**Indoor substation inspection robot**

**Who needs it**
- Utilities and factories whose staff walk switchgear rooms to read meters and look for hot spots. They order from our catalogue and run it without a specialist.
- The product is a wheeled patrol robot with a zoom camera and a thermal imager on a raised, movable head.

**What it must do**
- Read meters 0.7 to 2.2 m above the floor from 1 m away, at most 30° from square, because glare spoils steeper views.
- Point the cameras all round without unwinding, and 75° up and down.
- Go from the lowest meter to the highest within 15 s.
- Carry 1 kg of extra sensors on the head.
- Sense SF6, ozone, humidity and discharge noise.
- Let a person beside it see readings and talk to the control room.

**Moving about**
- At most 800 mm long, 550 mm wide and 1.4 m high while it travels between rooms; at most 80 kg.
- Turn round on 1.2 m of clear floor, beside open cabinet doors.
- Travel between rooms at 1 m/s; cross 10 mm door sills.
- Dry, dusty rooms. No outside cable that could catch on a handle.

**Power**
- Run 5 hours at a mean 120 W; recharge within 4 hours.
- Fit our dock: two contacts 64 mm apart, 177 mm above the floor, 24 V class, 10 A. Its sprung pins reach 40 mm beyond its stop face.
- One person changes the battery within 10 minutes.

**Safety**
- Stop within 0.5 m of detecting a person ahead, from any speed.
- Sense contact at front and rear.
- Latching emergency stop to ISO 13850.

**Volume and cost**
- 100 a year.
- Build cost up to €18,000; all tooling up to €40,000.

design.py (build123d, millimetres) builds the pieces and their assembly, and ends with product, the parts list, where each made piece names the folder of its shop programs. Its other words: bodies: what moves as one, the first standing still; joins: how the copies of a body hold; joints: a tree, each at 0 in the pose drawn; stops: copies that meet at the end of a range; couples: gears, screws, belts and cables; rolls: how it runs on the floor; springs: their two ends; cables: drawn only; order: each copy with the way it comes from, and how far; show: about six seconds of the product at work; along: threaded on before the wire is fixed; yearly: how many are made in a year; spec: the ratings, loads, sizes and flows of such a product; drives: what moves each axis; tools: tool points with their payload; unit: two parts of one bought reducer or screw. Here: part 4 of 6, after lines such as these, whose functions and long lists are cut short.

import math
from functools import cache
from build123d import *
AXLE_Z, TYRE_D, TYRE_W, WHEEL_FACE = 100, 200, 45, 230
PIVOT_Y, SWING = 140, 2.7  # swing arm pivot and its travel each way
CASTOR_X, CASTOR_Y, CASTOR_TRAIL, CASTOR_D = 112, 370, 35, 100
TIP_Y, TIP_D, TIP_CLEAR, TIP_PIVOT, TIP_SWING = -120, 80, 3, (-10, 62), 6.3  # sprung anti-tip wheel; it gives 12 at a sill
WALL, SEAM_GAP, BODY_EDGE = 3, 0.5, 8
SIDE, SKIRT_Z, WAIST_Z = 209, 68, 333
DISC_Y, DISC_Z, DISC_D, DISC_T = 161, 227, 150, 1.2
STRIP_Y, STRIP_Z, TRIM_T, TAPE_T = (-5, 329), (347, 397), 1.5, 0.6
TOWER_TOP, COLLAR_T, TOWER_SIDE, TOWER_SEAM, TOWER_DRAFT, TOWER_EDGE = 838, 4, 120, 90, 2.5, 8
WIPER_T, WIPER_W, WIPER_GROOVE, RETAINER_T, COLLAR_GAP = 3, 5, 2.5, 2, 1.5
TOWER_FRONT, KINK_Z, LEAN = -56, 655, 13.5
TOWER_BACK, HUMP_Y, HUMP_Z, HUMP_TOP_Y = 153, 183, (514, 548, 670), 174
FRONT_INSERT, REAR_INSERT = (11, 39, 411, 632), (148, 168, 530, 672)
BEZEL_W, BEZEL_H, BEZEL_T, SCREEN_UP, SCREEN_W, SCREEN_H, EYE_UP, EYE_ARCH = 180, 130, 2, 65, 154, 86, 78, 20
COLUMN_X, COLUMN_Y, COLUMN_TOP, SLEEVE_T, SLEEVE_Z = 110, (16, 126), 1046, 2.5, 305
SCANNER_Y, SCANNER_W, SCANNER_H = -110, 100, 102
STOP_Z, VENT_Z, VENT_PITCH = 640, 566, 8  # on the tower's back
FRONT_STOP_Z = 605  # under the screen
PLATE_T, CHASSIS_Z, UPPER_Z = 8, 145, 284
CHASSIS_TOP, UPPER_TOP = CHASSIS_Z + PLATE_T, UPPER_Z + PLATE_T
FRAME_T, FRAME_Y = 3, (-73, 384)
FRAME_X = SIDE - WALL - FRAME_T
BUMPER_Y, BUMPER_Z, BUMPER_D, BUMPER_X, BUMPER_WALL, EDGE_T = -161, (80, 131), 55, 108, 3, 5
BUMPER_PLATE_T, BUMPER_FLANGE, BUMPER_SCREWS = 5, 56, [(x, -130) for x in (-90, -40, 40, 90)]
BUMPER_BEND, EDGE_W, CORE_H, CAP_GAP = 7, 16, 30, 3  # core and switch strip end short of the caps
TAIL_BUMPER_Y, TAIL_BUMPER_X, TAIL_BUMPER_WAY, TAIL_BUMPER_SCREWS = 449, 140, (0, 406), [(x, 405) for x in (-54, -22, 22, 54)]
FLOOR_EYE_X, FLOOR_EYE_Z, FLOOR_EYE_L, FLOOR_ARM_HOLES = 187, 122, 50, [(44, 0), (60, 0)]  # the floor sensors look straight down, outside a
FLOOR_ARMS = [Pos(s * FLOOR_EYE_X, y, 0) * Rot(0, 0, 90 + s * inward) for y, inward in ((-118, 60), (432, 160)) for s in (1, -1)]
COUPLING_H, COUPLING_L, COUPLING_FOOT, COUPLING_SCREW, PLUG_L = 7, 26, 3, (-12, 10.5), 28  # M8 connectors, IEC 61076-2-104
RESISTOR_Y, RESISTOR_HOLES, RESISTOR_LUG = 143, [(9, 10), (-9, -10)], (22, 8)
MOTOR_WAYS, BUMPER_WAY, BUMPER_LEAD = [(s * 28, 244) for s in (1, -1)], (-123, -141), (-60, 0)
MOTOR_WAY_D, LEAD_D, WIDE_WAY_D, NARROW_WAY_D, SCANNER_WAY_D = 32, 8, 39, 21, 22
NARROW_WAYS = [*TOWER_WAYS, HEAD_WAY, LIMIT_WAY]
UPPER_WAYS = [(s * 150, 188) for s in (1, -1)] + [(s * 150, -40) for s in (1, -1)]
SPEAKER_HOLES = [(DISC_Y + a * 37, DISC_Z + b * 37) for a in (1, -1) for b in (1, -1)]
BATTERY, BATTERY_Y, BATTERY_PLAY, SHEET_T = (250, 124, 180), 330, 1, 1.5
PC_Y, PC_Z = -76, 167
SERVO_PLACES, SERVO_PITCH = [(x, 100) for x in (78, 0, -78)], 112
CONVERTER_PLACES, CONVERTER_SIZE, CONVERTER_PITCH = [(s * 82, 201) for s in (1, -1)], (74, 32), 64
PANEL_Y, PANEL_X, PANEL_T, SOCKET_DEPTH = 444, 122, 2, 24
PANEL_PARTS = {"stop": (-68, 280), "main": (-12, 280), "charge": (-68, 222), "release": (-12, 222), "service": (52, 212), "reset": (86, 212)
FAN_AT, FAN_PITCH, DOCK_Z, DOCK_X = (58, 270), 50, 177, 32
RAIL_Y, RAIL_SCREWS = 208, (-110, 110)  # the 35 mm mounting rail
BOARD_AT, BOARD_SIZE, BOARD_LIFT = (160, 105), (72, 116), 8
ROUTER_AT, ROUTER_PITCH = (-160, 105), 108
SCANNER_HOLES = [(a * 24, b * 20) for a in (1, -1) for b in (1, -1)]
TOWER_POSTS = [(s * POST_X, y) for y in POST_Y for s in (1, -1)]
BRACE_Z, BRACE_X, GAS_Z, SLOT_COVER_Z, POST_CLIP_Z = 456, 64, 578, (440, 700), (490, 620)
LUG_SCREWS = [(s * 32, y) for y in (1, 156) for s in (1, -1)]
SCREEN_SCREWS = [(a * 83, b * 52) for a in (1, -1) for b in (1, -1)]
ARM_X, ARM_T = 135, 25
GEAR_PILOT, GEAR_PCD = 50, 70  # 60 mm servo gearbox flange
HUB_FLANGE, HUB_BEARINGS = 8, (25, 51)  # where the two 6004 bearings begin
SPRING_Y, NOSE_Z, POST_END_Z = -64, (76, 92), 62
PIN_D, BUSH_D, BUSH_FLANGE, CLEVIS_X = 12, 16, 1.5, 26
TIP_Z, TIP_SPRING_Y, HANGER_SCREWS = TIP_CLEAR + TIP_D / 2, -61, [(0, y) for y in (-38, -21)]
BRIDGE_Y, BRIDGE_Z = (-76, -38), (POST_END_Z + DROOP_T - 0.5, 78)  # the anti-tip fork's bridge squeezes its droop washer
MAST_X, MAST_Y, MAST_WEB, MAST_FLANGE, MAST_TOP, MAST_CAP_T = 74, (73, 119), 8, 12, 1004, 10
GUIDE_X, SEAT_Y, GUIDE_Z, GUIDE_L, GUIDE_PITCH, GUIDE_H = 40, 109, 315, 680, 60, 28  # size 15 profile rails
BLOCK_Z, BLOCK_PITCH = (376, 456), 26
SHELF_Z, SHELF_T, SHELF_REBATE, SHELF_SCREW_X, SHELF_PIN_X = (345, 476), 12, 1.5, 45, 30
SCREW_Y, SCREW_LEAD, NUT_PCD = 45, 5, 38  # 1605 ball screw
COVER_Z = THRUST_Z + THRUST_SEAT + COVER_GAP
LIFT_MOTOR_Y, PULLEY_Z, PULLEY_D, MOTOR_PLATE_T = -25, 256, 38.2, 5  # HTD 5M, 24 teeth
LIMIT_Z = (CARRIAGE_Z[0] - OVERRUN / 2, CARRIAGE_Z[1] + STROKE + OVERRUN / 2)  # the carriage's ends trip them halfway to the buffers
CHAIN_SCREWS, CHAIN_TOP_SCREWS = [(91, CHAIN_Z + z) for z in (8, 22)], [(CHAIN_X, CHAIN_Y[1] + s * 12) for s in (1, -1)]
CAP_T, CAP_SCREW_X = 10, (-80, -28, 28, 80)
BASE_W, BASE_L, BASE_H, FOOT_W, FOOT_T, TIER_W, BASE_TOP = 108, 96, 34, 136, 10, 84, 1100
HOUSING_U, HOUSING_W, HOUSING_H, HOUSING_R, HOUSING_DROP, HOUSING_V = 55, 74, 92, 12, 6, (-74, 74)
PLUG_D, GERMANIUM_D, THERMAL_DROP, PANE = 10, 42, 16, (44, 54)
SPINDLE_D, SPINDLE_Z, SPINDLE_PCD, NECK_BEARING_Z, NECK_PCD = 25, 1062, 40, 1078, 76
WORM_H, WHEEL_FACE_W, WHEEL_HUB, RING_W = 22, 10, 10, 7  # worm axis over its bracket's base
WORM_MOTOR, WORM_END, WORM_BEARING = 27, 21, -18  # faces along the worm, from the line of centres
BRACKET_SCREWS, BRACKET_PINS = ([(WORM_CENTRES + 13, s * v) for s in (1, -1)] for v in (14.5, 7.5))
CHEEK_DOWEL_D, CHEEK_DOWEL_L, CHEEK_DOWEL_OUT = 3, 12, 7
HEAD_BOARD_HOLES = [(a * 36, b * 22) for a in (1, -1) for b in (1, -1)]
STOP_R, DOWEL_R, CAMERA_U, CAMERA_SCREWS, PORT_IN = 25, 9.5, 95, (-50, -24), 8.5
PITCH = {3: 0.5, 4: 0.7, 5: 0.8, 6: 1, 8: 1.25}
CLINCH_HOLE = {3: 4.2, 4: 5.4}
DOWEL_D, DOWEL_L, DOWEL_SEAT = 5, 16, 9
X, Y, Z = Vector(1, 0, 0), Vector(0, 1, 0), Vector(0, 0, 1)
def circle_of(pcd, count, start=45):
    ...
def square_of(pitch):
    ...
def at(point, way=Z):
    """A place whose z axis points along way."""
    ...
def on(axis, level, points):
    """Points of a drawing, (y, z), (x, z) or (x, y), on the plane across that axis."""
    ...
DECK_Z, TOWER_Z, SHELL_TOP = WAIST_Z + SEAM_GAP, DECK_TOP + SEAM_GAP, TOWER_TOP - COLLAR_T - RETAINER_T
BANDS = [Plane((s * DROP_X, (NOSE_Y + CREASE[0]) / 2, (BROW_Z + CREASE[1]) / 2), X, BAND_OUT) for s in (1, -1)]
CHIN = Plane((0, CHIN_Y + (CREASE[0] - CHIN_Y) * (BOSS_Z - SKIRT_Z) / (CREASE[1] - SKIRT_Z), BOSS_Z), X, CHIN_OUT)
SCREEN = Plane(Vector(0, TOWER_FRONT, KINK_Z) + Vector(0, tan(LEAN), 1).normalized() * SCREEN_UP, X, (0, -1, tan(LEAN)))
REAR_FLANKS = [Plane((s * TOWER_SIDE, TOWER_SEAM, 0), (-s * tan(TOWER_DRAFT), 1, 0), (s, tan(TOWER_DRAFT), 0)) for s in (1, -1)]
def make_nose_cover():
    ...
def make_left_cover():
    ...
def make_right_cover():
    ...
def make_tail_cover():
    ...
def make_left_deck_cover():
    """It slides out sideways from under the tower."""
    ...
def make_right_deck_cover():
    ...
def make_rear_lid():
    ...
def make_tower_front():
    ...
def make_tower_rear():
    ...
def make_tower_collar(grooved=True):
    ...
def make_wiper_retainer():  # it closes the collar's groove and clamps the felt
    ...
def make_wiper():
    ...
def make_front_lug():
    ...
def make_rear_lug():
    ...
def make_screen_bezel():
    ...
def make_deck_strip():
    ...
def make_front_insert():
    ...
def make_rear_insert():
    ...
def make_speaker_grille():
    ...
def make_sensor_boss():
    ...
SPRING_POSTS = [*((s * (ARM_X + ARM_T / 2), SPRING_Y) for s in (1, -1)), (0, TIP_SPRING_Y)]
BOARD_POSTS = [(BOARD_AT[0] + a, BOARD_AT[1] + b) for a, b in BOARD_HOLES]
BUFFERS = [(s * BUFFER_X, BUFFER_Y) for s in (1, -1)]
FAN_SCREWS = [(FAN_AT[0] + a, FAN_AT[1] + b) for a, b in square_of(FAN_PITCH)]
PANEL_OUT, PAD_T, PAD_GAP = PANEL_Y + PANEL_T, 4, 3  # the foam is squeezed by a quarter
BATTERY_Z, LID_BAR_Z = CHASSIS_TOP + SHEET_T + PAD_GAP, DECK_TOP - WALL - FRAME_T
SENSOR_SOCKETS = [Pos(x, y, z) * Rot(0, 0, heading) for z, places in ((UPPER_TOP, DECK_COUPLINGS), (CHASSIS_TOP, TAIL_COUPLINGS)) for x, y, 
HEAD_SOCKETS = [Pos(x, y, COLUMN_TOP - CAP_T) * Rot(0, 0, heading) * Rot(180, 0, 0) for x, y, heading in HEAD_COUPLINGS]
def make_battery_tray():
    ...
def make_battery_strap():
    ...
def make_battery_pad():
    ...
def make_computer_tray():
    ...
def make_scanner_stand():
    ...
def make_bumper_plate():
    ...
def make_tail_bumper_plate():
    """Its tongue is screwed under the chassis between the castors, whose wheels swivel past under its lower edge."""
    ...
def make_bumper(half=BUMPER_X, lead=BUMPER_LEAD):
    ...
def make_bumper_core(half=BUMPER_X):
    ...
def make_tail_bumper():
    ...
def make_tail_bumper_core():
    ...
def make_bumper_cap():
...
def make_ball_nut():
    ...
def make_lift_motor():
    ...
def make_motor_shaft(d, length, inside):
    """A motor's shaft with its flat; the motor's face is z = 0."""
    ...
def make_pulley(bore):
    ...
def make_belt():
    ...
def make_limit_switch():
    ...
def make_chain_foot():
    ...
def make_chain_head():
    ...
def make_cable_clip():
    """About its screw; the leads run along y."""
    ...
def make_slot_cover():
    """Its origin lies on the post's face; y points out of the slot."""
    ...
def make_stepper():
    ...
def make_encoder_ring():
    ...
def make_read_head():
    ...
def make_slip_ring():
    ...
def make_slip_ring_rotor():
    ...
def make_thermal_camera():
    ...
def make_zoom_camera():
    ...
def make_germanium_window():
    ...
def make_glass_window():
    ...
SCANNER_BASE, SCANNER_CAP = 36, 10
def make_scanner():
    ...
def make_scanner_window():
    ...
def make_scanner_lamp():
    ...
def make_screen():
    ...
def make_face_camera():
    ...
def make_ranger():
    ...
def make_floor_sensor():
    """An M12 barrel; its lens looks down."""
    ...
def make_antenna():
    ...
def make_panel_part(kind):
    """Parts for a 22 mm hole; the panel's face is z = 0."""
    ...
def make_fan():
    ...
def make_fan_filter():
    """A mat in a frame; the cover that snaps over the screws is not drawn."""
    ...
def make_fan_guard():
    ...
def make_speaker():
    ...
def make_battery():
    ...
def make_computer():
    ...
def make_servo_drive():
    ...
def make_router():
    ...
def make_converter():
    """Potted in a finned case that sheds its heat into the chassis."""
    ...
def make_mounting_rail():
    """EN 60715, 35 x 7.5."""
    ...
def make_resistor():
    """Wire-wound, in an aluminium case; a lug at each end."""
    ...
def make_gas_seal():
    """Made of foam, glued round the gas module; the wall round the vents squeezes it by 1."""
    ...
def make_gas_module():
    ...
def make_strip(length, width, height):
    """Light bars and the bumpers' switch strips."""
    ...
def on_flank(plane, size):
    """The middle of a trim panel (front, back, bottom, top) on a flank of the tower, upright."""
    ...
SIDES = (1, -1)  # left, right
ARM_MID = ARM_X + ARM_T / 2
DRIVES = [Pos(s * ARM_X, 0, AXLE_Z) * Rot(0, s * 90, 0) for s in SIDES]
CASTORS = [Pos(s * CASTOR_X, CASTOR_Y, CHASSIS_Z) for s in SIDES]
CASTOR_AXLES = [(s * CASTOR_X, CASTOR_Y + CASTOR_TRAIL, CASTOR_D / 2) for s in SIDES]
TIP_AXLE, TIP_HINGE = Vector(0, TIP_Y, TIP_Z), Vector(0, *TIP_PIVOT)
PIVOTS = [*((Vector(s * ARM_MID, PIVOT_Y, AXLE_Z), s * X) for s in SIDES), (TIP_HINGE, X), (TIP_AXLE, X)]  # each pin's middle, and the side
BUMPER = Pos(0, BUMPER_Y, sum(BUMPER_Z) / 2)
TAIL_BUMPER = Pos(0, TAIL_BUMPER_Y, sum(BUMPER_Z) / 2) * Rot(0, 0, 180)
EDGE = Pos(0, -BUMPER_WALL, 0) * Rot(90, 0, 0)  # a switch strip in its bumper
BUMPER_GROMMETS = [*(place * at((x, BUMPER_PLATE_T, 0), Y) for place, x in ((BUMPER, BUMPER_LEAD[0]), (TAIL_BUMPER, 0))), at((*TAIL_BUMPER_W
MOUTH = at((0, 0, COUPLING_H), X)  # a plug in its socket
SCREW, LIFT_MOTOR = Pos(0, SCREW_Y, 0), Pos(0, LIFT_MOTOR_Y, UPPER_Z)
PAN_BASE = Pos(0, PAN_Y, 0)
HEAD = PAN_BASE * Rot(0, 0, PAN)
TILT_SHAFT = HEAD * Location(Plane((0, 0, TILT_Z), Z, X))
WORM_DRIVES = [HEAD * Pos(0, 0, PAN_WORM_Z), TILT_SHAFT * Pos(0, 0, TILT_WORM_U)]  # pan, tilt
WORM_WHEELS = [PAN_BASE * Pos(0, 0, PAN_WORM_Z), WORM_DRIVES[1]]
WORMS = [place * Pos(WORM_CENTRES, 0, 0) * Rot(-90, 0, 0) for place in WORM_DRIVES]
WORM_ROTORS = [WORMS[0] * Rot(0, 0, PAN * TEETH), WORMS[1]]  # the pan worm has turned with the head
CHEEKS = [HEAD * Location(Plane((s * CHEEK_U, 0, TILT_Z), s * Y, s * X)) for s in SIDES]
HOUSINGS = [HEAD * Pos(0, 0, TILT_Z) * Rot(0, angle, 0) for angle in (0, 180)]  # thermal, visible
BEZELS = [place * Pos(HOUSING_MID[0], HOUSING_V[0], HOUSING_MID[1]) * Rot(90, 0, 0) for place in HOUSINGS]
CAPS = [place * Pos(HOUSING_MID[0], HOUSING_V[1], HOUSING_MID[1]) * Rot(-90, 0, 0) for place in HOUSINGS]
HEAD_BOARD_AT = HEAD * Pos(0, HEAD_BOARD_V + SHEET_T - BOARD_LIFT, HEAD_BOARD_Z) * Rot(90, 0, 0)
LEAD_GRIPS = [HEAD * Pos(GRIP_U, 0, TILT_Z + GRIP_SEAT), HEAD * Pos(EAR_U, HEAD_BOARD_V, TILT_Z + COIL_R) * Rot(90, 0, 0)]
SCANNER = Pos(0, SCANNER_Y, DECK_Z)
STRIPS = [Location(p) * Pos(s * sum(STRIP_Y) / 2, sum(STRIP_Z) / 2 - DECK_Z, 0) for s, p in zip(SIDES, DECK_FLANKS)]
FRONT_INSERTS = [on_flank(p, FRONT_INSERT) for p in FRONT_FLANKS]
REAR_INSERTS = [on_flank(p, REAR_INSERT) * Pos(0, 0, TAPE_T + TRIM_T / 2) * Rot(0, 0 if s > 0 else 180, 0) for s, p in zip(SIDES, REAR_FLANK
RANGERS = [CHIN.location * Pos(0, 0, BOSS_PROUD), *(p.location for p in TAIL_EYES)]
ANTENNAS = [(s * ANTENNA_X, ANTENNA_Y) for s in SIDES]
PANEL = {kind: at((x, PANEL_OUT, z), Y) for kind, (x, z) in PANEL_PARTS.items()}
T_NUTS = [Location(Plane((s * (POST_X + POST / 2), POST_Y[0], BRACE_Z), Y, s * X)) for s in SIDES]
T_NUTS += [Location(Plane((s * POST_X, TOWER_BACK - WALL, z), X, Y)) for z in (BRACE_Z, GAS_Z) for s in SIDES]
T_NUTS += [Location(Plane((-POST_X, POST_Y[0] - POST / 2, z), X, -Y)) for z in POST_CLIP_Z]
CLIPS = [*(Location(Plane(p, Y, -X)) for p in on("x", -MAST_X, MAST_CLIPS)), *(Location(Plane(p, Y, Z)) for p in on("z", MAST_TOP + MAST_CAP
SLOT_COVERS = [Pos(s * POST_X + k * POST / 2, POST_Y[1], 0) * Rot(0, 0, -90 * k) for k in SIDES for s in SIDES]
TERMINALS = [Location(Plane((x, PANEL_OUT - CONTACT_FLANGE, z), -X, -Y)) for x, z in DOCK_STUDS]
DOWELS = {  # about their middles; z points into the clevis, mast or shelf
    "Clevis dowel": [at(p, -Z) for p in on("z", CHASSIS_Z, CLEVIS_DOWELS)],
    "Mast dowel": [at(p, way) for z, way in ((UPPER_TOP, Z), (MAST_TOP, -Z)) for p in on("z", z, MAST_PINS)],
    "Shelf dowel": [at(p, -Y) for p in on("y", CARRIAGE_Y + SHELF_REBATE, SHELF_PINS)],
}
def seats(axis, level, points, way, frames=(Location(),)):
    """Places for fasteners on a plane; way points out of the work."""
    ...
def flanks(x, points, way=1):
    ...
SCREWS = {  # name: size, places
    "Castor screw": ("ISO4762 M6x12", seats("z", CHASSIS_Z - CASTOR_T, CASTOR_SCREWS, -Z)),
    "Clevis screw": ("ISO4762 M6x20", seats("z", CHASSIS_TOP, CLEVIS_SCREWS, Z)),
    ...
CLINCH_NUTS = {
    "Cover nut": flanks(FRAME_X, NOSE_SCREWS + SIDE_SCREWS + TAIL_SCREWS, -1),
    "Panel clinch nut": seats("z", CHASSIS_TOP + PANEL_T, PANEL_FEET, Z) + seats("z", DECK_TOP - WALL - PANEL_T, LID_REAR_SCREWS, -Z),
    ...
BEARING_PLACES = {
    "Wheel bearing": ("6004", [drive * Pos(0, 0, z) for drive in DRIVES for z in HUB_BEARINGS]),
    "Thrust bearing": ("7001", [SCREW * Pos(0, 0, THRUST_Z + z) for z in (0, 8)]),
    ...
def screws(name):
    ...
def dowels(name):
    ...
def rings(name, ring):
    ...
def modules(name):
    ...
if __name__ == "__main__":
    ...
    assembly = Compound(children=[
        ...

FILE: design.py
        *[place * Pos(0, 0, 0.8) * make_stop_nut() for place in TERMINALS],  # Terminal nut
        Pos() * make_battery_tray(),  # Battery tray-1
        Pos() * make_battery_strap(),  # Battery strap-1
        *[Pos(0, BATTERY_Y + y, BATTERY_Z + z) * make_battery_pad() for y, z in ((-40, -PAD_GAP), (40, -PAD_GAP), (0, BATTERY[2] + PAD_GAP - PAD_T))],  # Battery pad
        Pos() * make_computer_tray(),  # Computer tray-1
        Pos() * make_scanner_stand(),  # Scanner stand-1
        Pos() * make_bumper_plate(),  # Bumper plate-1
        BUMPER * make_bumper(),  # Bumper-1
        BUMPER * make_bumper_core(),  # Bumper core-1
        BUMPER * EDGE * make_strip(2 * (BUMPER_X - CAP_GAP), EDGE_W, EDGE_T),  # Bumper switch-1
        Pos() * make_tail_bumper_plate(),  # Tail bumper plate-1
        TAIL_BUMPER * make_tail_bumper(),  # Tail bumper-1
        TAIL_BUMPER * make_tail_bumper_core(),  # Tail bumper core-1
        TAIL_BUMPER * EDGE * make_strip(2 * (TAIL_BUMPER_X - CAP_GAP), EDGE_W, EDGE_T),  # Tail bumper switch-1
        *[place * Pos(s * (half + 1.5), 0, 0) * make_bumper_cap() for place, half in ((BUMPER, BUMPER_X), (TAIL_BUMPER, TAIL_BUMPER_X)) for s in SIDES],  # Bumper cap
        *[arm * Pos(0, 0, CHASSIS_Z - FRAME_T) * make_floor_sensor_arm() for arm in FLOOR_ARMS],  # Floor sensor arm
        *[arm * Pos(0, 0, FLOOR_EYE_Z) * make_floor_sensor() for arm in FLOOR_ARMS],  # Floor sensor
        *[arm * at((0, 0, z), way) * make_nut(12, 18, 6) for arm in FLOOR_ARMS for z, way in ((CHASSIS_Z, Z), (CHASSIS_Z - FRAME_T, -Z))],  # Floor sensor nut
        *[place * make_lead_socket() for place in SENSOR_SOCKETS],  # Sensor socket
        *[place * MOUTH * make_lead_plug() for place in SENSOR_SOCKETS],  # Sensor plug
        *[Pos(x, y, UPPER_TOP) * make_tower_post() for x, y in TOWER_POSTS],  # Tower post
        Pos() * make_tower_brace(),  # Tower brace-1
        *[place * make_t_nut() for place in T_NUTS],  # T-nut
        *[place * make_cable_clip() for place in CLIPS],  # Cable clip
        *[place * make_slot_cover() for place in SLOT_COVERS],  # Slot cover
        Pos() * make_nose_cover(),  # Nose cover-1
        Pos() * make_left_cover(),  # Left cover-1
        Pos() * make_right_cover(),  # Right cover-1
        Pos() * make_tail_cover(),  # Tail cover-1
        Pos() * make_left_deck_cover(),  # Left deck cover-1
        Pos() * make_right_deck_cover(),  # Right deck cover-1
        Pos() * make_rear_lid(),  # Rear lid-1
        Pos() * make_tower_front(),  # Tower front-1
        Pos() * make_tower_rear(),  # Tower rear-1
        Pos() * make_tower_collar(),  # Tower collar-1
        Pos() * make_wiper_retainer(),  # Wiper retainer-1
        Pos(0, 0, SHELL_TOP + RETAINER_T) * make_wiper(),  # Wiper-1
        Pos() * make_front_lug(),  # Front lug-1
        Pos() * make_rear_lug(),  # Rear lug-1
        *[Pos(x, y, SHELL_TOP) * make_insert() for x, y in LUG_SCREWS],  # Lug insert
        SCREEN.location * make_screen_bezel(),  # Screen bezel-1
        *[place * Pos(0, 0, TAPE_T) * make_deck_strip() for place in STRIPS],  # Deck strip
        *[place * Pos(0, s * 15, 0) * Rot(0, 0, 90) * make_foam_tape(328) for place in STRIPS for s in (1, -1)],  # Strip tape
        *[place * Pos(0, 0, -WALL - 4) * make_strip(290, 18, 4) for place in STRIPS],  # Light bar
        *[place * make_front_insert() for place in FRONT_INSERTS],  # Front insert
        *[place * make_rear_insert() for place in REAR_INSERTS],  # Rear insert
        *[on_flank(p, REAR_INSERT) * Pos(0, 9, 0) * make_foam_tape(114) for p in REAR_FLANKS],  # Foam tape
        *[place * make_speaker_grille() for place in flanks(SIDE, [(DISC_Y, DISC_Z)])],  # Speaker grille
        CHIN.location * make_sensor_boss(),  # Sensor boss-1
        *[Pos(s * ARM_MID, 0, AXLE_Z) * make_swing_arm() for s in SIDES],  # Swing arm
        *[Pos(s * ARM_MID, PIVOT_Y, AXLE_Z) * make_clevis() for s in SIDES],  # Clevis
        *[at(middle + out * CLEVIS_X, -out) * make_pivot_pin() for middle, out in PIVOTS],  # Pivot pin
        *[Location(Plane(middle - out * (CLEVIS_X + 0.22), Z, -out)) * make_e_clip() for middle, out in PIVOTS],  # Pivot clip
        *[at(middle + X * (k * ARM_T / 2), -k * X) * make_pivot_bush() for middle, _ in PIVOTS[:3] for k in SIDES],  # Pivot bush
        *[Pos(x, y, POST_END_Z) * make_spring_post() for x, y in SPRING_POSTS],  # Spring post
        *[Pos(x, y, NOSE_Z[1]) * make_spring() for x, y in SPRING_POSTS[:2]],  # Spring
        *[Pos(x, y, POST_END_Z) * make_droop_washer() for x, y in SPRING_POSTS],  # Droop washer
        *[Pos(x, y, POST_END_Z - 2) * make_ring(24, 6.4, 2) for x, y in SPRING_POSTS],  # Droop plate
        *[Pos(s * ARM_MID, 0, CHASSIS_Z) * make_foot() for s in SIDES],  # Bump pad
        *[drive * make_gearmotor() for drive in DRIVES],  # Gearmotor
        *[drive * make_gearmotor_output() for drive in DRIVES],  # Gearmotor output
        *[drive * make_hub_housing() for drive in DRIVES],  # Hub housing
        *[drive * make_axle() for drive in DRIVES],  # Axle
        *[drive * make_key() for drive in DRIVES],  # Axle key
        *[drive * Pos(0, 0, HUB_BEARINGS[0] + 12) * make_hub_spacer() for drive in DRIVES],  # Hub spacer
        *[drive * Pos(0, 0, HUB_BEARINGS[0] - 6) * make_locknut(20, 32, 6, 26) for drive in DRIVES],  # Axle locknut
        *rings("Wheel bearing", "inner"),  # Wheel bearing inner
        *rings("Wheel bearing", "outer"),  # Wheel bearing outer
        *[drive * make_wheel() for drive in DRIVES],  # Wheel
        *[drive * make_tyre() for drive in DRIVES],  # Tyre
        *[place * make_castor_plate() for place in CASTORS],  # Castor plate
        *[place * make_castor_fork() for place in CASTORS],  # Castor fork
        *[at(point, X) * make_castor_wheel(CASTOR_D, 32, 36) for point in CASTOR_AXLES],  # Castor wheel
        Pos() * make_anti_tip_hanger(),  # Anti-tip hanger-1
        Pos() * make_anti_tip_fork(),  # Anti-tip fork-1
        Pos(0, TIP_SPRING_Y, BRIDGE_Z[1]) * make_anti_tip_spring(),  # Anti-tip spring-1
        at(TIP_AXLE, X) * make_castor_wheel(TIP_D, 25, 28),  # Anti-tip wheel-1
        *dowels("Clevis dowel"),  # Clevis dowel
        *dowels("Mast dowel"),  # Mast dowel
        *dowels("Shelf dowel"),  # Shelf dowel
        Pos() * make_mast(),  # Mast-1
        Pos() * make_mast_cap(),  # Mast cap-1
        *[Pos(s * GUIDE_X, SEAT_Y, GUIDE_Z) * make_guide_rail() for s in SIDES],  # Guide rail
        *[Pos(s * GUIDE_X, SEAT_Y, z) * make_guide_block() for z in BLOCK_Z for s in SIDES],  # Guide block
        Pos() * make_carriage(),  # Carriage-1
        *[Pos(0, 0, z) * make_carriage_shelf() for z in SHELF_Z],  # Carriage shelf
        SCREW * make_ball_screw(),  # Ball screw-1
        SCREW * Pos(0, 0, SHELF_Z[0]) * make_ball_nut(),  # Ball nut-1
        SCREW * make_thrust_housing(),  # Thrust housing-1
        SCREW * Pos(0, 0, COVER_Z) * make_thrust_cover(),  # Thrust cover-1
        SCREW * Pos(0, 0, UPPER_Z - 1) * make_thrust_spacer(),  # Thrust spacer-1
        SCREW * Pos(0, 0, UPPER_Z - 7) * make_nut(12, 18, 6),  # Screw locknut-1
        *rings("Thrust bearing", "inner"),  # Thrust bearing inner
        *rings("Thrust bearing", "outer"),  # Thrust bearing outer
        *rings("Top bearing", "inner"),  # Top bearing inner
        *rings("Top bearing", "outer"),  # Top bearing outer
        LIFT_MOTOR * Pos(0, 0, -MOTOR_PLATE_T) * make_motor_plate(),  # Motor plate-1
        LIFT_MOTOR * make_lift_motor(),  # Lift motor-1
        LIFT_MOTOR * make_motor_shaft(8, 25, 27.5),  # Lift motor shaft-1
        Pos(0, SCREW_Y, PULLEY_Z) * make_pulley(10),  # Screw pulley-1
        Pos(0, LIFT_MOTOR_Y, PULLEY_Z) * make_pulley(8),  # Motor pulley-1
        Pos(0, (SCREW_Y + LIFT_MOTOR_Y) / 2, PULLEY_Z + 1.5) * make_belt(),  # Belt-1
        *[place * make_buffer() for place in seats("z", UPPER_TOP, BUFFERS, Z) + seats("z", MAST_TOP, BUFFERS, -Z)],  # Buffer
        *[Pos(0, MAST_Y[1] - MAST_WEB, z) * make_limit_switch() for z in LIMIT_Z],  # Limit switch
        Pos() * make_chain_foot(),  # Chain foot-1
        Pos() * make_chain_head(),  # Chain head-1
        Pos() * make_sleeve(),  # Sleeve-1
        Pos() * make_sleeve_back(),  # Sleeve back-1
        Pos() * make_column_cap(),  # Column cap-1
        Pos() * make_lead_tray(),  # Lead tray-1
        HEAD_SOCKETS[0] * make_lead_socket(),  # Head power socket-1
        HEAD_SOCKETS[1] * make_lead_socket(),  # Head video socket-1
        HEAD_SOCKETS[0] * MOUTH * make_lead_plug(),  # Head power plug-1
        HEAD_SOCKETS[1] * MOUTH * make_lead_plug(),  # Head video plug-1
        PAN_BASE * Pos(0, 0, COLUMN_TOP) * make_pan_base(),  # Pan base-1
        PAN_BASE * make_pan_spindle(),  # Pan spindle-1
        PAN_BASE * Pos(0, 0, NECK_BEARING_Z + 7) * make_pan_spacer(),  # Pan spacer-1
        PAN_BASE * make_slip_ring(),  # Slip ring-1
        HEAD * make_slip_ring_rotor(),  # Slip ring rotor-1
        HEAD * make_drive_tube(),  # Drive tube-1
        PAN_BASE * Pos(0, 0, BASE_TOP - 8) * make_ring(62, 48, 8),  # Pan seal-1
        PAN_BASE * Pos(0, 0, PAN_WORM_Z + WHEEL_TOP) * make_locknut(SPINDLE_D, 33, 5, 33),  # Spindle locknut-1
        *rings("Pan bearing", "inner"),  # Pan bearing inner
        *rings("Pan bearing", "outer"),  # Pan bearing outer
        HEAD * make_pan_neck(),  # Pan neck-1
        HEAD * make_head_floor(),  # Head floor-1
        *[place * make_head_cheek() for place in CHEEKS],  # Head cheek
        *[place * Pos(*pin, CHEEK_DOWEL_OUT - CHEEK_DOWEL_L) * make_dowel(CHEEK_DOWEL_D, CHEEK_DOWEL_L) for place in CHEEKS for pin in CHEEK_PINS],  # Cheek dowel
        *[place * Pos(0, 0, 7) * make_ring(32, SPINDLE_D, 4) for place in CHEEKS],  # Tilt seal
        HEAD * make_head_hood(),  # Head hood-1
        HEAD * make_board_bracket(),  # Board bracket-1
        *[HEAD_BOARD_AT * Pos(a, b, -BOARD_LIFT) * make_ring(CLINCH_HOLE[3], 3, BOARD_LIFT) for a, b in HEAD_BOARD_HOLES],  # Head standoff
        HEAD_BOARD_AT * make_head_board(),  # Head board-1
        *[place * make_worm_bracket() for place in WORM_DRIVES],  # Worm bracket
        *[place * make_dowel(3, 12) for place in seats("z", -WORM_H - 5.5, BRACKET_PINS, Z, WORM_DRIVES)],  # Bracket dowel
        *[place * make_worm() for place in WORM_ROTORS],  # Worm
        *[place * Pos(0, 0, WORM_MOTOR) * make_stepper() for place in WORMS],  # Stepper
        *[place * Pos(0, 0, WORM_MOTOR) * make_motor_shaft(5, 20, 20) for place in WORM_ROTORS],  # Stepper shaft
        *[place * Pos(0, 0, WORM_END) * make_ring(15, 5.04, 3) for place in WORMS],  # Worm thrust cage
        *[place * Pos(0, 0, WORM_END + 3) * make_ring(15, 5.2, 1) for place in WORMS],  # Worm thrust washer
        *rings("Worm bearing", "inner"),  # Worm bearing inner
        *rings("Worm bearing", "outer"),  # Worm bearing outer
        *[place * make_worm_wheel() for place in WORM_WHEELS],  # Worm wheel
        *[place * Pos(0, 0, -WORM_H) * make_encoder_ring() for place in WORM_WHEELS],  # Encoder ring
        *[place * Pos(0, 0, -WORM_H) * make_read_head() for place in WORM_DRIVES],  # Read head
        TILT_SHAFT * make_tilt_shaft(),  # Tilt shaft-1
        *[place * make_strain_relief() for place in LEAD_GRIPS],  # Strain relief
        *rings("Tilt bearing", "inner"),  # Tilt bearing inner
        *rings("Tilt bearing", "outer"),  # Tilt bearing outer
        HOUSINGS[0] * make_thermal_housing(),  # Thermal housing-1
        HOUSINGS[1] * make_camera_housing(),  # Camera housing-1
        *[place * at((SHAFT_END - 5, 0, DOWEL_R), X) * make_dowel(3, 8) for place in HOUSINGS],  # Housing dowel
        HOUSINGS[0] * at((HOUSING_U - 4, 0, STOP_R), X) * make_dowel(4, 10),  # Stop pin-1
        *[place * at((HOUSING_U + 6, 0, 0), X) * make_hollow_screw() for place in HOUSINGS],  # Hollow screw
        *[place * at((HOUSING_U + HOUSING_W, 0, 0), X) * make_plug() for place in HOUSINGS],  # Housing plug
        BEZELS[0] * make_thermal_bezel(),  # Thermal bezel-1
        BEZELS[1] * make_camera_bezel(),  # Camera bezel-1
        *[place * make_housing_cap() for place in CAPS],  # Housing cap
        BEZELS[0] * Pos(*THERMAL_EYE) * make_germanium_window(),  # Germanium window-1
        BEZELS[1] * make_glass_window(),  # Glass window-1
        HOUSINGS[0] * Pos(CAMERA_U, 0, -THERMAL_DROP) * make_thermal_camera(),  # Thermal camera-1
        HOUSINGS[1] * Pos(CAMERA_U, 0, HOUSING_MID[1]) * Rot(0, 180, 0) * make_zoom_camera(),  # Zoom camera-1
        Pos(0, BATTERY_Y, BATTERY_Z) * make_battery(),  # Battery-1
        Pos(0, PC_Y, PC_Z) * make_computer(),  # Computer-1
        *[Pos(x, y, CHASSIS_TOP) * make_servo_drive() for x, y in SERVO_PLACES],  # Servo drive
        Pos(*ROUTER_AT, UPPER_TOP) * make_router(),  # Router-1
        *[Pos(x, y, UPPER_TOP) * make_board_standoff() for x, y in BOARD_POSTS],  # Board standoff
        Pos(*BOARD_AT, UPPER_TOP + BOARD_LIFT) * make_controller_board(),  # Controller board-1
        Pos(0, RAIL_Y, UPPER_TOP) * make_mounting_rail(),  # Mounting rail-1
        *modules("Branch breaker"),  # Branch breaker
        *modules("Terminal block"),  # Terminal block
        *modules("Breaker"),  # Breaker
        *modules("Contactor"),  # Contactor
        *modules("Safety relay"),  # Safety relay
        *modules("Speed monitor"),  # Speed monitor
        *modules("Precharge relay"),  # Precharge relay

        Pos(0, RESISTOR_Y, UPPER_TOP) * make_resistor(),  # Precharge resistor-1
        *[Pos(x, y, CHASSIS_TOP) * make_converter() for x, y in CONVERTER_PLACES],  # Converter
        *modules("Charge guard"),  # Charge guard
        *[place * make_panel_part("stop") for place in (PANEL["stop"], at((0, HUMP_Y, STOP_Z), Y), at((0, TOWER_FRONT, FRONT_STOP_Z), -Y))],  # Stop button
        PANEL["main"] * make_panel_part("main"),  # Main switch-1
        PANEL["release"] * make_panel_part("release"),  # Brake release-1
        PANEL["reset"] * make_panel_part("reset"),  # Reset button-1
        PANEL["charge"] * make_panel_part("charge"),  # Charging socket-1
        PANEL["service"] * make_panel_part("service"),  # Service socket-1
        *[place * make_nut(22, 27, 5) for place in seats("y", PANEL_Y, PANEL_PARTS.values(), -Y) + [at((0, HUMP_Y - WALL, STOP_Z), -Y), at((0, TOWER_FRONT + WALL, FRONT_STOP_Z), Y)]],  # Panel nut
        Location(Plane((FAN_AT[0], PANEL_Y, FAN_AT[1]), X, -Y)) * make_fan(),  # Fan-1
        Location(Plane((FAN_AT[0], PANEL_Y - 20, FAN_AT[1]), X, -Y)) * make_fan_guard(),  # Fan guard-1
        Location(Plane((FAN_AT[0], PANEL_OUT, FAN_AT[1]), X, Y)) * make_fan_filter(),  # Fan filter-1
        *[place * make_stop_nut() for place in seats("y", PANEL_Y - 21.5, FAN_SCREWS, -Y)],  # Fan nut
        *[Pos(x, y, CHASSIS_TOP) * make_grommet(MOTOR_WAY_D, PLATE_T, 7) for x, y in MOTOR_WAYS],  # Motor grommet
        *[Pos(x, y, UPPER_TOP) * make_grommet(WIDE_WAY_D, PLATE_T) for x, y in UPPER_WAYS],  # Wide grommet
        *[Pos(x, y, UPPER_TOP) * make_grommet(NARROW_WAY_D, PLATE_T) for x, y in NARROW_WAYS],  # Narrow grommet
        at((0, SCANNER_Y, DECK_Z - PANEL_T), -Z) * make_grommet(SCANNER_WAY_D, PANEL_T),  # Scanner grommet-1
        *[Pos(*way, CHASSIS_TOP) * make_grommet(LEAD_D, PLATE_T) for way in (BUMPER_WAY, TAIL_BUMPER_WAY)],  # Lead grommet
        *[place * make_grommet(LEAD_D, BUMPER_PLATE_T) for place in BUMPER_GROMMETS],  # Bumper grommet
        *[Location(Plane((s * FRAME_X, DISC_Y, DISC_Z), Y, -s * X)) * make_speaker() for s in SIDES],  # Speaker
        *[place * make_stop_nut() for place in flanks(FRAME_X - 6, SPEAKER_HOLES, -1)],  # Speaker nut
        SCANNER * make_scanner(),  # Scanner-1
        SCANNER * make_scanner_window(),  # Scanner window-1
        SCANNER * Pos(24, -28, SCANNER_BASE) * make_scanner_lamp(),  # Scanner lamp-1
        SCREEN.location * make_screen(),  # Screen-1
        SCREEN.location * Pos(0, EYE_UP, 0) * make_face_camera(),  # Face camera-1
        *[plane.location * make_ranger() for plane in BANDS],  # Drop sensor
        *[place * make_ranger() for place in RANGERS],  # Range sensor
        *[Pos(x, y, TOWER_TOP) * make_antenna() for x, y in ANTENNAS],  # Antenna
        *[place * make_nut(12, 18, 6) for place in seats("z", SHELL_TOP, ANTENNAS, -Z)],  # Antenna nut
        *[Pos(x, y, TOWER_TOP - ANTENNA_STUD) * make_antenna_plug() for x, y in ANTENNAS],  # Antenna plug
        Location(Plane((0, TOWER_BACK - WALL, GAS_Z), X, Y)) * make_gas_module(),  # Gas module-1
        Location(Plane((0, TOWER_BACK - WALL, GAS_Z), X, Y)) * make_gas_seal(),  # Gas seal-1
        *[place * make_clinch_nut() for place in CLINCH_NUTS["Cover nut"]],  # Cover nut
        *[place * make_clinch_nut() for place in CLINCH_NUTS["Panel clinch nut"]],  # Panel clinch nut
        *[place * make_clinch_nut() for place in CLINCH_NUTS["Lid bar nut"]],  # Lid bar nut
        *[place * make_clinch_nut() for place in CLINCH_NUTS["Tray nut"]],  # Tray nut
        *[place * make_clinch_nut() for place in CLINCH_NUTS["Brace nut"]],  # Brace nut
        *screws("Castor screw"),  # Castor screw
        *screws("Clevis screw"),  # Clevis screw
        *screws("Hanger screw"),  # Hanger screw
        *screws("Spring post screw"),  # Spring post screw
        *screws("Droop screw"),  # Droop screw
        *screws("Hub screw"),  # Hub screw
        *screws("Wheel screw"),  # Wheel screw
        *screws("Bumper screw"),  # Bumper screw
        *screws("Floor arm screw"),  # Floor arm screw
        *screws("Socket screw"),  # Socket screw
        *screws("Resistor screw"),  # Resistor screw
        *screws("Tray screw"),  # Tray screw
        *screws("Strap screw"),  # Strap screw
        *screws("Computer screw"),  # Computer screw
        *screws("Servo screw"),  # Servo screw
        *screws("Converter screw"),  # Converter screw
        *screws("Panel screw"),  # Panel screw
        *screws("Fan screw"),  # Fan screw
        *screws("Dock screw"),  # Dock screw
        *screws("Contact screw"),  # Contact screw
        *screws("Post foot screw"),  # Post foot screw
        *screws("Post head screw"),  # Post head screw
        *screws("Frame screw"),  # Frame screw
        *screws("Speaker screw"),  # Speaker screw
        *screws("Cover screw"),  # Cover screw
        *screws("Mast screw"),  # Mast screw
        *screws("Mast cap screw"),  # Mast cap screw
        *screws("Rail screw"),  # Rail screw
        *screws("Block screw"),  # Block screw
        *screws("Shelf screw"),  # Shelf screw
        *screws("Ball nut screw"),  # Ball nut screw
        *screws("Thrust screw"),  # Thrust screw
        *screws("Thrust cover screw"),  # Thrust cover screw
        *screws("Motor screw"),  # Motor screw
        *screws("Motor plate screw"),  # Motor plate screw
        *screws("Pulley set screw"),  # Pulley set screw
        *screws("Limit screw"),  # Limit screw
        *screws("Chain foot screw"),  # Chain foot screw
        *screws("Chain head screw"),  # Chain head screw
        *screws("Head socket screw"),  # Head socket screw
        *screws("Lead tray screw"),  # Lead tray screw
        *screws("Sleeve screw"),  # Sleeve screw
        *screws("Column cap screw"),  # Column cap screw
        *screws("Tower post screw"),  # Tower post screw
        *screws("Collar screw"),  # Collar screw
        *screws("Lug screw"),  # Lug screw
        *screws("Pillar screw"),  # Pillar screw
        *screws("Nose screw"),  # Nose screw
        *screws("Lid bar screw"),  # Lid bar screw
        *screws("Deck screw"),  # Deck screw
        *screws("Lid screw"),  # Lid screw
        *screws("Brace screw"),  # Brace screw
        *screws("Tower screw"),  # Tower screw
        *screws("Gas module screw"),  # Gas module screw
        *screws("Clip screw"),  # Clip screw
        *screws("Screen screw"),  # Screen screw
        *screws("Stand screw"),  # Stand screw
        *screws("Scanner screw"),  # Scanner screw
        *screws("Mounting rail screw"),  # Mounting rail screw
        *screws("Router screw"),  # Router screw
        *screws("Board screw"),  # Board screw
        *screws("Base screw"),  # Base screw
        *screws("Spindle screw"),  # Spindle screw
        *screws("Slip ring screw"),  # Slip ring screw
        *screws("Tube set screw"),  # Tube set screw
        *screws("Floor screw"),  # Floor screw
        *screws("Cheek screw"),  # Cheek screw
        *screws("Hood screw"),  # Hood screw
        *screws("Bracket screw"),  # Bracket screw
        *screws("Read head screw"),  # Read head screw
        *screws("Stepper screw"),  # Stepper screw
        *screws("Worm set screw"),  # Worm set screw
        *screws("Wheel set screw"),  # Wheel set screw
        *screws("Board foot screw"),  # Board foot screw
        *screws("Head board screw"),  # Head board screw
        *screws("End plate screw"),  # End plate screw
        *screws("Camera screw"),  # Camera screw
    ])


# ================================================================ product
def n(name, *numbers):
    return [f"{name}-{k}" for k in numbers or (1,)]


def all_of(name, count=None):
    return n(name, *range(1, (count or len(SCREWS[name][1] if name in SCREWS else CLINCH_NUTS[name])) + 1))


def half_of(name, k):
    """The left (k = 1) or right (k = 2) copies of a fastener; in the head those of pan and tilt."""
    names = all_of(name)
    return names[: len(names) // 2] if k == 1 else names[len(names) // 2 :]


def xyz(v):
    return [round(c, 4) for c in Vector(v)]


def way_of(place, way=Z):
    return (place * Pos(way)).position - place.position


def point_of(place, *point):
    return xyz((place * Pos(*point)).position)


def put(names, way=None, travel=30, **more):
    step = {"put": [names] if isinstance(names, str) else names, **more}
    return step | {"from": xyz(way), "travel": travel} if way else step


def drive_in(name, only=None):
    """Steps for a set of screws or clinch nuts, one for each direction."""
    size, places = SCREWS.get(name) or ("x2", CLINCH_NUTS[name])
    steps = {}
    for copy, place in zip(all_of(name), places):
        if only is None or copy in only:
            steps.setdefault(tuple(xyz(way_of(place))), []).append(copy)
    return [put(copies, Vector(way), int(size.split("x")[1]) + 4) for way, copies in steps.items()]


def bearing(name, k):
    return n(f"{name} inner", k) + n(f"{name} outer", k)


def group(name, *steps):
    return {"group": name, "steps": [s for step in steps for s in (step if isinstance(step, list) else [step])]}


def made(material, finish, **more):
    return {"material": material, "finish": finish, **more}


def bought(name, finish=None, grams=None, material=None, threads=None):
    words = {"bought": name, "finish": finish, "grams": grams, "material": material, "threads": threads}
    return {k: v for k, v in words.items() if v}


def thread(d, start, end, pitch=None, male=False):
    return {"male": male, "d": d, "pitch": pitch or PITCH[d], "from": list(start), "to": list(end)}


def tapped(d, axis, start, end, points):
    return [thread(d, a, b) for a, b in zip(on(axis, start, points), on(axis, end, points))]


WHITE, BLACK, GREY, ALU, STEEL, ZINC = "#eeeeec paint", "#17181a paint", "#a9abad paint", "aluminium", "steel", "zinc steel"
DARK, AL, SHEET = "#1b1c1e plastic", "aluminium 6061-T6", "aluminium 5052-H32"
GEARMOTOR = "servo gearmotor 24 V 100 W 3000 rpm, brake, 2500-line encoder, right-angle planetary gearbox 25:1, hollow output 15"
LIFT_SERVO = "servo motor 40 mm 24 V 100 W 3000 rpm, brake, multi-turn encoder"
STEPPER, SLIP_RING = "stepper motor NEMA 17 x 34, 1.3 A, 0.28 N m", "capsule slip ring with flange and leads, 14 ways, 2 A, Ethernet"
BALL_SCREW, CASTOR = "ball screw 1605 x 757 with flange nut", "swivel castor 100 x 32, 145 high"
DRAG_CHAIN = "drag chain 22 x 15, R28, 34 links of 20, with both end brackets"
WORM_THRUST = "needle thrust bearing AXK0515 with two AS0515 washers"
SCANNER_NAME, PANEL_THREAD = "laser scanner 270 deg 25 m with four switched field sets and two protective-field outputs, 24 V 8 W", [thread(22, (0, 0, 0), (0, 0, -14), 1, True)]
SOCKET_THREAD, PLUG_THREAD = [thread(8, (0, 0, COUPLING_H), (-8, 0, COUPLING_H), 1)], [thread(8, (0, 0, 0), (0, 0, -6), 1, True)]
CONNECTOR_PINS = {"Sensor": 4, "Head power": 6, "Head video": 8}
THRUST_PAIR = "angular-contact bearing 7001, matched back to back for light preload"

PIECES = {
    "Chassis": made(AL, ALU), "Upper deck": made(AL, ALU), "Deck post": made(AL, ALU), "Cover pillar": made(AL, ALU), "Lid pillar": made(AL, ALU), "Lid bar": made(SHEET, ALU),
    "Left frame": made(SHEET, ALU), "Right frame": made(SHEET, ALU), "Rear frame": made(SHEET, BLACK), "Bumper plate": made(SHEET, BLACK),
    "Dock block": made("acetal (POM)", DARK), "Dock contact": made("copper", "nickel"), "Contact sleeve": made("brass C360", "tin"),
    "Battery tray": made("galvanised steel DX51D", ZINC), "Battery strap": made("galvanised steel DX51D", ZINC), "Battery pad": made("foam", "black foam"),
    "Computer tray": made("galvanised steel DX51D", ZINC), "Scanner stand": made("galvanised steel DX51D", ZINC), "Tower brace": made("galvanised steel DX51D", ZINC),
    "Bumper": made("rubber EPDM", "black rubber"), "Bumper cap": made("rubber EPDM", "black rubber"), "Tower post": made("aluminium 6063-T6", ALU),
    "Nose cover": made("ABS", WHITE), "Left cover": made("ABS", WHITE), "Right cover": made("ABS", WHITE), "Tail cover": made("ABS", WHITE),
    "Left deck cover": made("ABS", WHITE), "Right deck cover": made("ABS", WHITE),
    "Rear lid": made("ABS V0", "#2b2a2c paint"), "Tower front": made("ABS", WHITE), "Tower rear": made("ABS", WHITE),
    "Tower collar": made(SHEET, WHITE), "Wiper retainer": made(SHEET, WHITE), "Wiper": made("felt", "black felt"),
    "Front lug": made("ABS", "white plastic"), "Rear lug": made("ABS", "white plastic"),
    "Screen bezel": made("acrylic", DARK), "Deck strip": made("PC", DARK), "Front insert": made("PC", DARK), "Rear insert": made("PC", DARK),
    "Speaker grille": made("steel DC01", BLACK), "Sensor boss": made("ABS", WHITE),
    "Swing arm": made(AL, ALU), "Clevis": made(AL, ALU), "Pivot pin": made("steel C45", STEEL), "Pivot bush": made("phosphor bronze", "bronze"),
    "Spring post": made("free-cutting steel 11SMnPb30", ZINC), "Spring": made("spring steel", "blackened steel"), "Droop washer": made("rubber NR", "black rubber"),
    "Anti-tip hanger": made(AL, ALU), "Anti-tip fork": made(AL, ALU), "Anti-tip spring": made("spring steel", "blackened steel"),
    "Hub housing": made(AL, ALU), "Axle": made("steel C45", STEEL, threads=[thread(20, (0, 0, HUB_BEARINGS[0] - 9), (0, 0, HUB_BEARINGS[0] - 2), 1, True)]),
    "Hub spacer": made("free-cutting steel 11SMnPb30", STEEL), "Wheel": made(AL, "#8f9692 anodised aluminium"),
    "Tyre": made("rubber", "#303232 rubber"),
    "Mast": made("aluminium 6063-T6", ALU), "Mast cap": made(AL, ALU), "Carriage": made(AL, ALU), "Carriage shelf": made(AL, ALU),
    "Thrust housing": made(AL, ALU), "Thrust cover": made(AL, ALU), "Thrust spacer": made("free-cutting steel 11SMnPb30", STEEL), "Motor plate": made(AL, ALU),
    "Sleeve": made(SHEET, BLACK), "Sleeve back": made(SHEET, BLACK), "Column cap": made(AL, "#3a3b3d paint"),
    "Pan base": made(AL, GREY), "Pan neck": made(AL, "#8c8f91 paint"), "Head floor": made(AL, ALU), "Head cheek": made(AL, WHITE), "Head hood": made(SHEET, WHITE),
    "Pan spindle": made("steel C45", STEEL, threads=[thread(SPINDLE_D, (0, 0, PAN_WORM_Z + WHEEL_TOP), (0, 0, PAN_WORM_Z + WHEEL_TOP + 6), 1, True)]),
    "Pan spacer": made("free-cutting steel 11SMnPb30", STEEL), "Drive tube": made(AL, ALU),
    "Board bracket": made(SHEET, ALU), "Worm bracket": made(AL, ALU), "Worm": made("alloy steel 42CrMo4", STEEL), "Worm wheel": made("phosphor bronze", "bronze"),
    "Tilt shaft": made("steel C45", STEEL, threads=[thread(12, (0, 0, s * SHAFT_END), (0, 0, s * (SHAFT_END - 13)), 1) for s in SIDES]),
    "Thermal housing": made("aluminium 6063-T6", WHITE), "Camera housing": made("aluminium 6063-T6", WHITE), "Housing cap": made(AL, WHITE),
    "Thermal bezel": made(AL, "#c4c6c8 paint"), "Camera bezel": made(AL, "#c4c6c8 paint"),
    "Controller board": made("FR4", "green"), "Head board": made("FR4", "green"),
    "Tail bumper": made("rubber EPDM", "black rubber"), "Bumper core": made("foam", "black foam"), "Tail bumper core": made("foam", "black foam"), "Tail bumper plate": made(SHEET, BLACK),
    "Floor sensor arm": made(SHEET, ALU), "Nose pillar": made(AL, ALU), "Lead tray": made(SHEET, ALU),
    "Gas seal": made("foam", "black foam"),
}
for name, piece in PIECES.items():
    piece["folder"] = name.lower().replace(" ", "_").replace("-", "_")
BRIGHT = [f"{name} screw" for name in ("Cover", "Nose", "Deck", "Collar", "Lug", "Wheel", "End plate", "Cheek", "Hood", "Base", "Tower", "Camera", "Contact")]
PIECES |= {name: bought(size, ZINC if name in BRIGHT else "blackened steel") for name, (size, _) in SCREWS.items()}
PIECES |= {name: bought("CLINCH M4") for name in CLINCH_NUTS}
PIECES |= {f"{name} {ring}": bought(f"BEARING {number}") for name, (number, _) in BEARING_PLACES.items() for ring in ("inner", "outer")}
PIECES |= {
    "Thrust bearing inner": bought(THRUST_PAIR, STEEL, 7), "Thrust bearing outer": bought(THRUST_PAIR, STEEL, 15),
    "Screw locknut": bought("ISO4035 M12x1"), "Antenna nut": bought("ISO4035 M12x1"), "Lug insert": bought("INSERT M4x8"),
    "Pivot clip": bought("DIN6799 9"), "Bump pad": bought("FOOT 16x4"), "Head standoff": bought("STANDOFF M3x8"),
    **{name: bought(f"ISO2338 {DOWEL_D}x{DOWEL_L}") for name in DOWELS},
    "Cheek dowel": bought(f"ISO2338 {CHEEK_DOWEL_D}x{CHEEK_DOWEL_L}"), "Bracket dowel": bought("ISO2338 3x12"), "Housing dowel": bought("ISO2338 3x8"), "Stop pin": bought("ISO2338 4x10"),
    **{f"{name} nut": bought("ISO10511 M4") for name in ("Terminal", "Fan", "Speaker")}, "Ring terminal": bought("insulated ring terminal M4, 2.5 mm2", ZINC, 1, "copper"),
    "Worm thrust cage": bought(WORM_THRUST, STEEL, 2, STEEL), "Worm thrust washer": bought(WORM_THRUST, STEEL, 1, STEEL),  # shimmed to 0.05 of end play; no shim is drawn
    "Droop plate": bought("large washer 6.4 x 24 x 2", ZINC, 7, STEEL), "Axle key": bought("parallel key DIN 6885 5 x 5 x 20", STEEL, 4, STEEL),
    "Axle locknut": bought("bearing locknut KM4, M20 x 1", STEEL, 19, STEEL, [thread(20, (0, 0, 0), (0, 0, 6), 1)]),
    "Spindle locknut": bought("slim bearing locknut M25 x 1", STEEL, 14, STEEL, [thread(SPINDLE_D, (0, 0, 0), (0, 0, 5), 1)]),
    "T-nut": bought("T-slot nut M4, slot 6", ZINC, 3, STEEL, [thread(4, (0, 0, -0.4), (0, 0, -5.2))]),
    "Board standoff": bought("hexagon spacer M3 x 8, male-female", "brass", 2, "brass", [thread(3, (0, 0, 0), (0, 0, -6), male=True), thread(3, (0, 0, BOARD_LIFT), (0, 0, BOARD_LIFT - 6))]),
    "Buffer": bought("rubber buffer 15 x 10 with M4 stud", "black rubber", 5, threads=[thread(4, (0, 0, 0), (0, 0, -7), male=True)]),
    "Hollow screw": bought("hollow socket screw M12 x 1 x 14", STEEL, 12, STEEL, [thread(12, (0, 0, 0), (0, 0, -14), 1, True)]),
    "Housing plug": bought("blanking plug 10", DARK, 1, "TPE"), "Panel nut": bought("panel nut M22 x 1", DARK, 2, threads=[thread(22, (0, 0, 0), (0, 0, 5), 1)]),
    "Pan seal": bought("rotary shaft seal 48 x 62 x 8", "black rubber", 14, "rubber NBR"), "Tilt seal": bought("rotary shaft seal 25 x 32 x 4", "black rubber", 2, "rubber NBR"),
    "Gearmotor": bought(GEARMOTOR, "#2a2c30 paint", 2200, threads=tapped(5, "z", 0, -10, circle_of(GEAR_PCD, 4))), "Gearmotor output": bought(GEARMOTOR, STEEL, 105),
    "Castor plate": bought(CASTOR, ZINC, 380), "Castor fork": bought(CASTOR, ZINC, 330), "Castor wheel": bought(CASTOR, "#55575a plastic", 260),
    "Anti-tip wheel": bought("polyurethane wheel 80 x 25, plain bore 12, hub 28", "#55575a plastic", 120, "PA6"),
    "Guide rail": bought("profile rail HGR15 x 680", STEEL, 990, STEEL),
    "Guide block": bought("linear guide block HGH15CA", STEEL, 180, STEEL, tapped(4, "y", -GUIDE_H, 6 - GUIDE_H, square_of(BLOCK_PITCH))),
    "Ball screw": bought(BALL_SCREW, STEEL, 1050, STEEL, [thread(12, (0, 0, UPPER_Z - 8), (0, 0, UPPER_Z + 2), 1, True)]), "Ball nut": bought(BALL_SCREW, STEEL, 190, STEEL),
    "Lift motor": bought(LIFT_SERVO, "#2a2c30 paint", 680, threads=tapped(4, "z", 0, 9, circle_of(46, 4))), "Lift motor shaft": bought(LIFT_SERVO, STEEL, 20),
    "Screw pulley": bought("timing pulley HTD 5M, 24 teeth, bore 10", ALU, 50, threads=[thread(4, (14, 0, PULLEY_SET_Z), (5, 0, PULLEY_SET_Z))]),
    "Motor pulley": bought("timing pulley HTD 5M, 24 teeth, bore 8", ALU, 52, threads=[thread(4, (14, 0, PULLEY_SET_Z), (4, 0, PULLEY_SET_Z))]),
    "Belt": bought("timing belt HTD 260-5M-9", "black rubber", 9, "rubber"),
    "Limit switch": bought("inductive proximity switch 24 V, 5 mm on all metals, NPN open collector, normally closed", "#d9a514 plastic", 25),
    "Chain foot": bought(DRAG_CHAIN, DARK, 35),
    "Chain head": bought(DRAG_CHAIN, DARK, 80, threads=tapped(4, "z", COLUMN_TOP - CAP_T, COLUMN_TOP - CAP_T - 12, CHAIN_TOP_SCREWS)),
    "Cable clip": bought("screw-on cable clip 16 x 5", DARK, 2, "PA6"), "Slot cover": bought("cover strip for slot 6, 260 long", DARK, 4, "PP"),
    "Stepper": bought(STEPPER, "#2a2c30 paint", 220, threads=tapped(3, "z", 0, 4.5, square_of(31))), "Stepper shaft": bought(STEPPER, STEEL, 6),
    "Encoder ring": bought("magnetic encoder ring 25 x 33 x 7", "blackened steel", 15, STEEL), "Read head": bought("absolute magnetic encoder read head 5 V", DARK, 4),
    "Slip ring": bought(SLIP_RING, DARK, 20), "Slip ring rotor": bought(SLIP_RING, STEEL, 12),
    "Thermal camera": bought("thermal imager 384 x 288, 12 V 3 W", DARK, 190, threads=tapped(3, "z", -33, -26, [(0, v) for v in CAMERA_SCREWS])),
    "Zoom camera": bought("zoom camera block 1080p 30x, 12 V 5 W", DARK, 290, threads=tapped(3, "z", -43, -36, [(0, v) for v in CAMERA_SCREWS])),
    "Germanium window": bought("germanium window 47 x 2", "#232428 plastic", 18, "glass"), "Glass window": bought("coated window 50 x 60 x 2", "#16181d plastic", 15, "glass"),
    "Battery": bought("battery pack LiFePO4 25.6 V 30 Ah with protection, thermistor, CAN gauge, separate charging port, on-off input, 40 A fuse and two handles", "#24508f plastic", 7400),
    "Computer": bought("fanless computer 12 V 35 W", "#3b3e44 paint", 1400), "Servo drive": bought("servo drive 24 V, 10 A, 20 A peak, CAN, quick-stop input, two-channel safe torque off, encoder tap, brake output with release input", "#3b3e44 paint", 300),
    "Router": bought("wireless router with 5-port switch 12 V 6 W", "#3b3e44 paint", 280), "Mounting rail": bought("mounting rail EN 60715 35 x 7.5 x 248", ZINC, 85, STEEL),
    "Terminal block": bought("distribution terminal block 40 A", "#8a8d90 plastic", 80), "Breaker": bought("circuit breaker 32 A DC", "#d8d8d4 plastic", 120),
    "Branch breaker": bought("circuit breaker 16 A DC, 1P+N", "#d8d8d4 plastic", 120), "Charge guard": bought("blocking diode module with 15 A and 3 A fuses and a 100k sense output", "#8a8d90 plastic", 70),
    "Contactor": bought("two-pole contactor 40 A DC with mirror contact, coil 24 V 2 W", "#d8d8d4 plastic", 230),
    "Precharge relay": bought("force-guided relay 8 A, one make and one break contact, coil 24 V 0.7 W", "#d8d8d4 plastic", 60),
    "Precharge resistor": bought("aluminium-housed resistor 4.7 ohm, size HS25", ALU, 14),
    "Safety relay": bought("programmable safety relay 24 V 4 W, 20 inputs, 4 safe and 8 signal outputs, CAN, 45 x 110 x 85", "#e2b714 plastic", 290),
    "Speed monitor": bought("safe speed and direction module for two encoders, 24 V 2 W, 22.5 x 110 x 85", "#e2b714 plastic", 120),
    "Converter": bought("potted DC-DC converter 120 W, 74 x 74 x 32, output 24 V or 12 V", "#6f7377 paint", 290),
    "Stop button": bought("emergency stop button 22 mm, two break contacts", "#c0281e plastic", 60, threads=PANEL_THREAD),
    "Main switch": bought("selector switch 22 mm, 24 V 3 A", DARK, 55, threads=PANEL_THREAD), "Brake release": bought("key switch 22 mm, 24 V 3 A, two make and two break contacts", STEEL, 55, threads=PANEL_THREAD),
    "Reset button": bought("push button 22 mm, 24 V 3 A", "#24508f plastic", 40, threads=PANEL_THREAD),
    "Charging socket": bought("panel socket 22 mm, 15 A, 24 deep, with moulded-on leads and cap", DARK, 35, threads=PANEL_THREAD),
    "Service socket": bought("panel socket 22 mm, Ethernet, 24 deep, with moulded-on lead and cap", DARK, 30, threads=PANEL_THREAD),
    "Fan": bought("fan 60 x 20, 24 V 2 W", DARK, 55), "Fan filter": bought("filter for a 60 fan, with mat and snap-on cover", DARK, 20),
    "Foam tape": bought("double-sided foam tape 16 x 0.6 x 114", "black foam", 1, "foam"), "Strip tape": bought("double-sided foam tape 16 x 0.6 x 328", "black foam", 2, "foam"),
    "Fan guard": bought("finger guard 60", DARK, 6), "Motor grommet": bought("split grommet for a 32 hole, grips a 7 cable", "black rubber", 9, "rubber EPDM"),
    "Wide grommet": bought("cable grommet for a 39 hole", "black rubber", 3, "rubber EPDM"), "Narrow grommet": bought("cable grommet for a 21 hole", "black rubber", 1, "rubber EPDM"),
    "Scanner grommet": bought("cable grommet for a 22 hole", "black rubber", 1, "rubber EPDM"),
    "Lead grommet": bought("cable grommet for an 8 hole, 8 long", "black rubber", 1, "rubber EPDM"), "Bumper grommet": bought("cable grommet for an 8 hole, 5 long", "black rubber", 1, "rubber EPDM"),
    "Speaker": bought("loudspeaker 4 ohm 10 W", DARK, 260),
    "Scanner": bought(SCANNER_NAME, "#222124 paint", 750, threads=tapped(4, "z", 0, 8, SCANNER_HOLES)), "Scanner window": bought(SCANNER_NAME, "#6e1018 plastic", 100),
    "Scanner lamp": bought(SCANNER_NAME, "#3fae5a plastic", 1),
    "Screen": bought("touch screen 7 inch, 12 V 4 W", "#33324a plastic", 300, threads=tapped(3, "z", -WALL, -WALL - 7, SCREEN_SCREWS)),
    "Face camera": bought("two-lens USB camera with microphone 5 V 1 W", "#8a8d90 plastic", 15), "Range sensor": bought("ultrasonic range sensor 5 V 0.1 W", DARK, 12),
    "Drop sensor": bought("infrared time-of-flight sensor 2 m, 8 x 8 zones over 45 deg, taught to the floor, 5 V 0.4 W, switching output", DARK, 8),
    "Floor sensor": bought("photoelectric sensor M12 x 50 with background suppression, set to 150 mm, 24 V 0.4 W", STEEL, 20, threads=[thread(12, (0, 0, 0), (0, 0, FLOOR_EYE_L - 10), 1, True)]),
    "Floor sensor nut": bought("ISO4035 M12x1"), "Strain relief": bought("split strain-relief grommet for a 12 hole, grips two 3 cables", "black rubber", 1, "rubber EPDM"),
    **{f"{name} socket": bought(f"keyed M8 cable socket with screw-on foot, {pins} pins, 30 V 1.5 A", DARK, 7, threads=SOCKET_THREAD) for name, pins in CONNECTOR_PINS.items()},
    **{f"{name} plug": bought(f"keyed M8 cable plug with knurled coupling, {pins} pins, 30 V 1.5 A", DARK, 6, threads=PLUG_THREAD) for name, pins in CONNECTOR_PINS.items()},
    "Antenna plug": bought("SMA cable plug", "brass", 3, threads=[thread(SMA_D, (0, 0, 0), (0, 0, -SMA_L - 1.5), SMA_PITCH)]),
    "Antenna": bought("puck antenna 2.4 and 5 GHz, M12 stud with SMA socket", "#1d1d2c plastic", 35,
                      threads=[thread(12, (0, 0, 0), (0, 0, -ANTENNA_STUD), 1, True), thread(SMA_D, (0, 0, -ANTENNA_STUD), (0, 0, -ANTENNA_STUD - SMA_L), SMA_PITCH, True)]),
    "Gas module": bought("SF6, ozone, humidity and ultrasound sensor module 24 V 2 W", "#8a8d90 plastic", 110),
    "Light bar": bought("LED light bar 24 V 2 W", "white plastic", 30),
    "Bumper switch": bought("safety edge strip 16 x 5 x 210, normally closed, trips at 1 mm and 0.3 N a mm", "#d9a514 plastic", 25),
    "Tail bumper switch": bought("safety edge strip 16 x 5 x 274, normally closed, trips at 1 mm and 0.3 N a mm", "#d9a514 plastic", 32),
}

SIDE_NAMES = {1: "left", 2: "right"}
BODIES = {"frame": n("Chassis")}
for k, side in SIDE_NAMES.items():
    pair = (2 * k - 1, 2 * k)
    BODIES[f"{side} arm"] = [*n("Swing arm", k), *n("Pivot bush", *pair), *n("Gearmotor", k), *n("Hub housing", k), *n("Wheel bearing outer", *pair), *half_of("Hub screw", k)]
    BODIES[f"{side} wheel"] = [f"{name}-{k}" for name in ("Wheel", "Tyre", "Axle", "Axle key", "Hub spacer", "Axle locknut", "Gearmotor output")] + n("Wheel bearing inner", *pair) + half_of("Wheel screw", k)
    BODIES[f"{side} castor"] = n("Castor fork", k)
    BODIES[f"{side} castor wheel"] = n("Castor wheel", k)
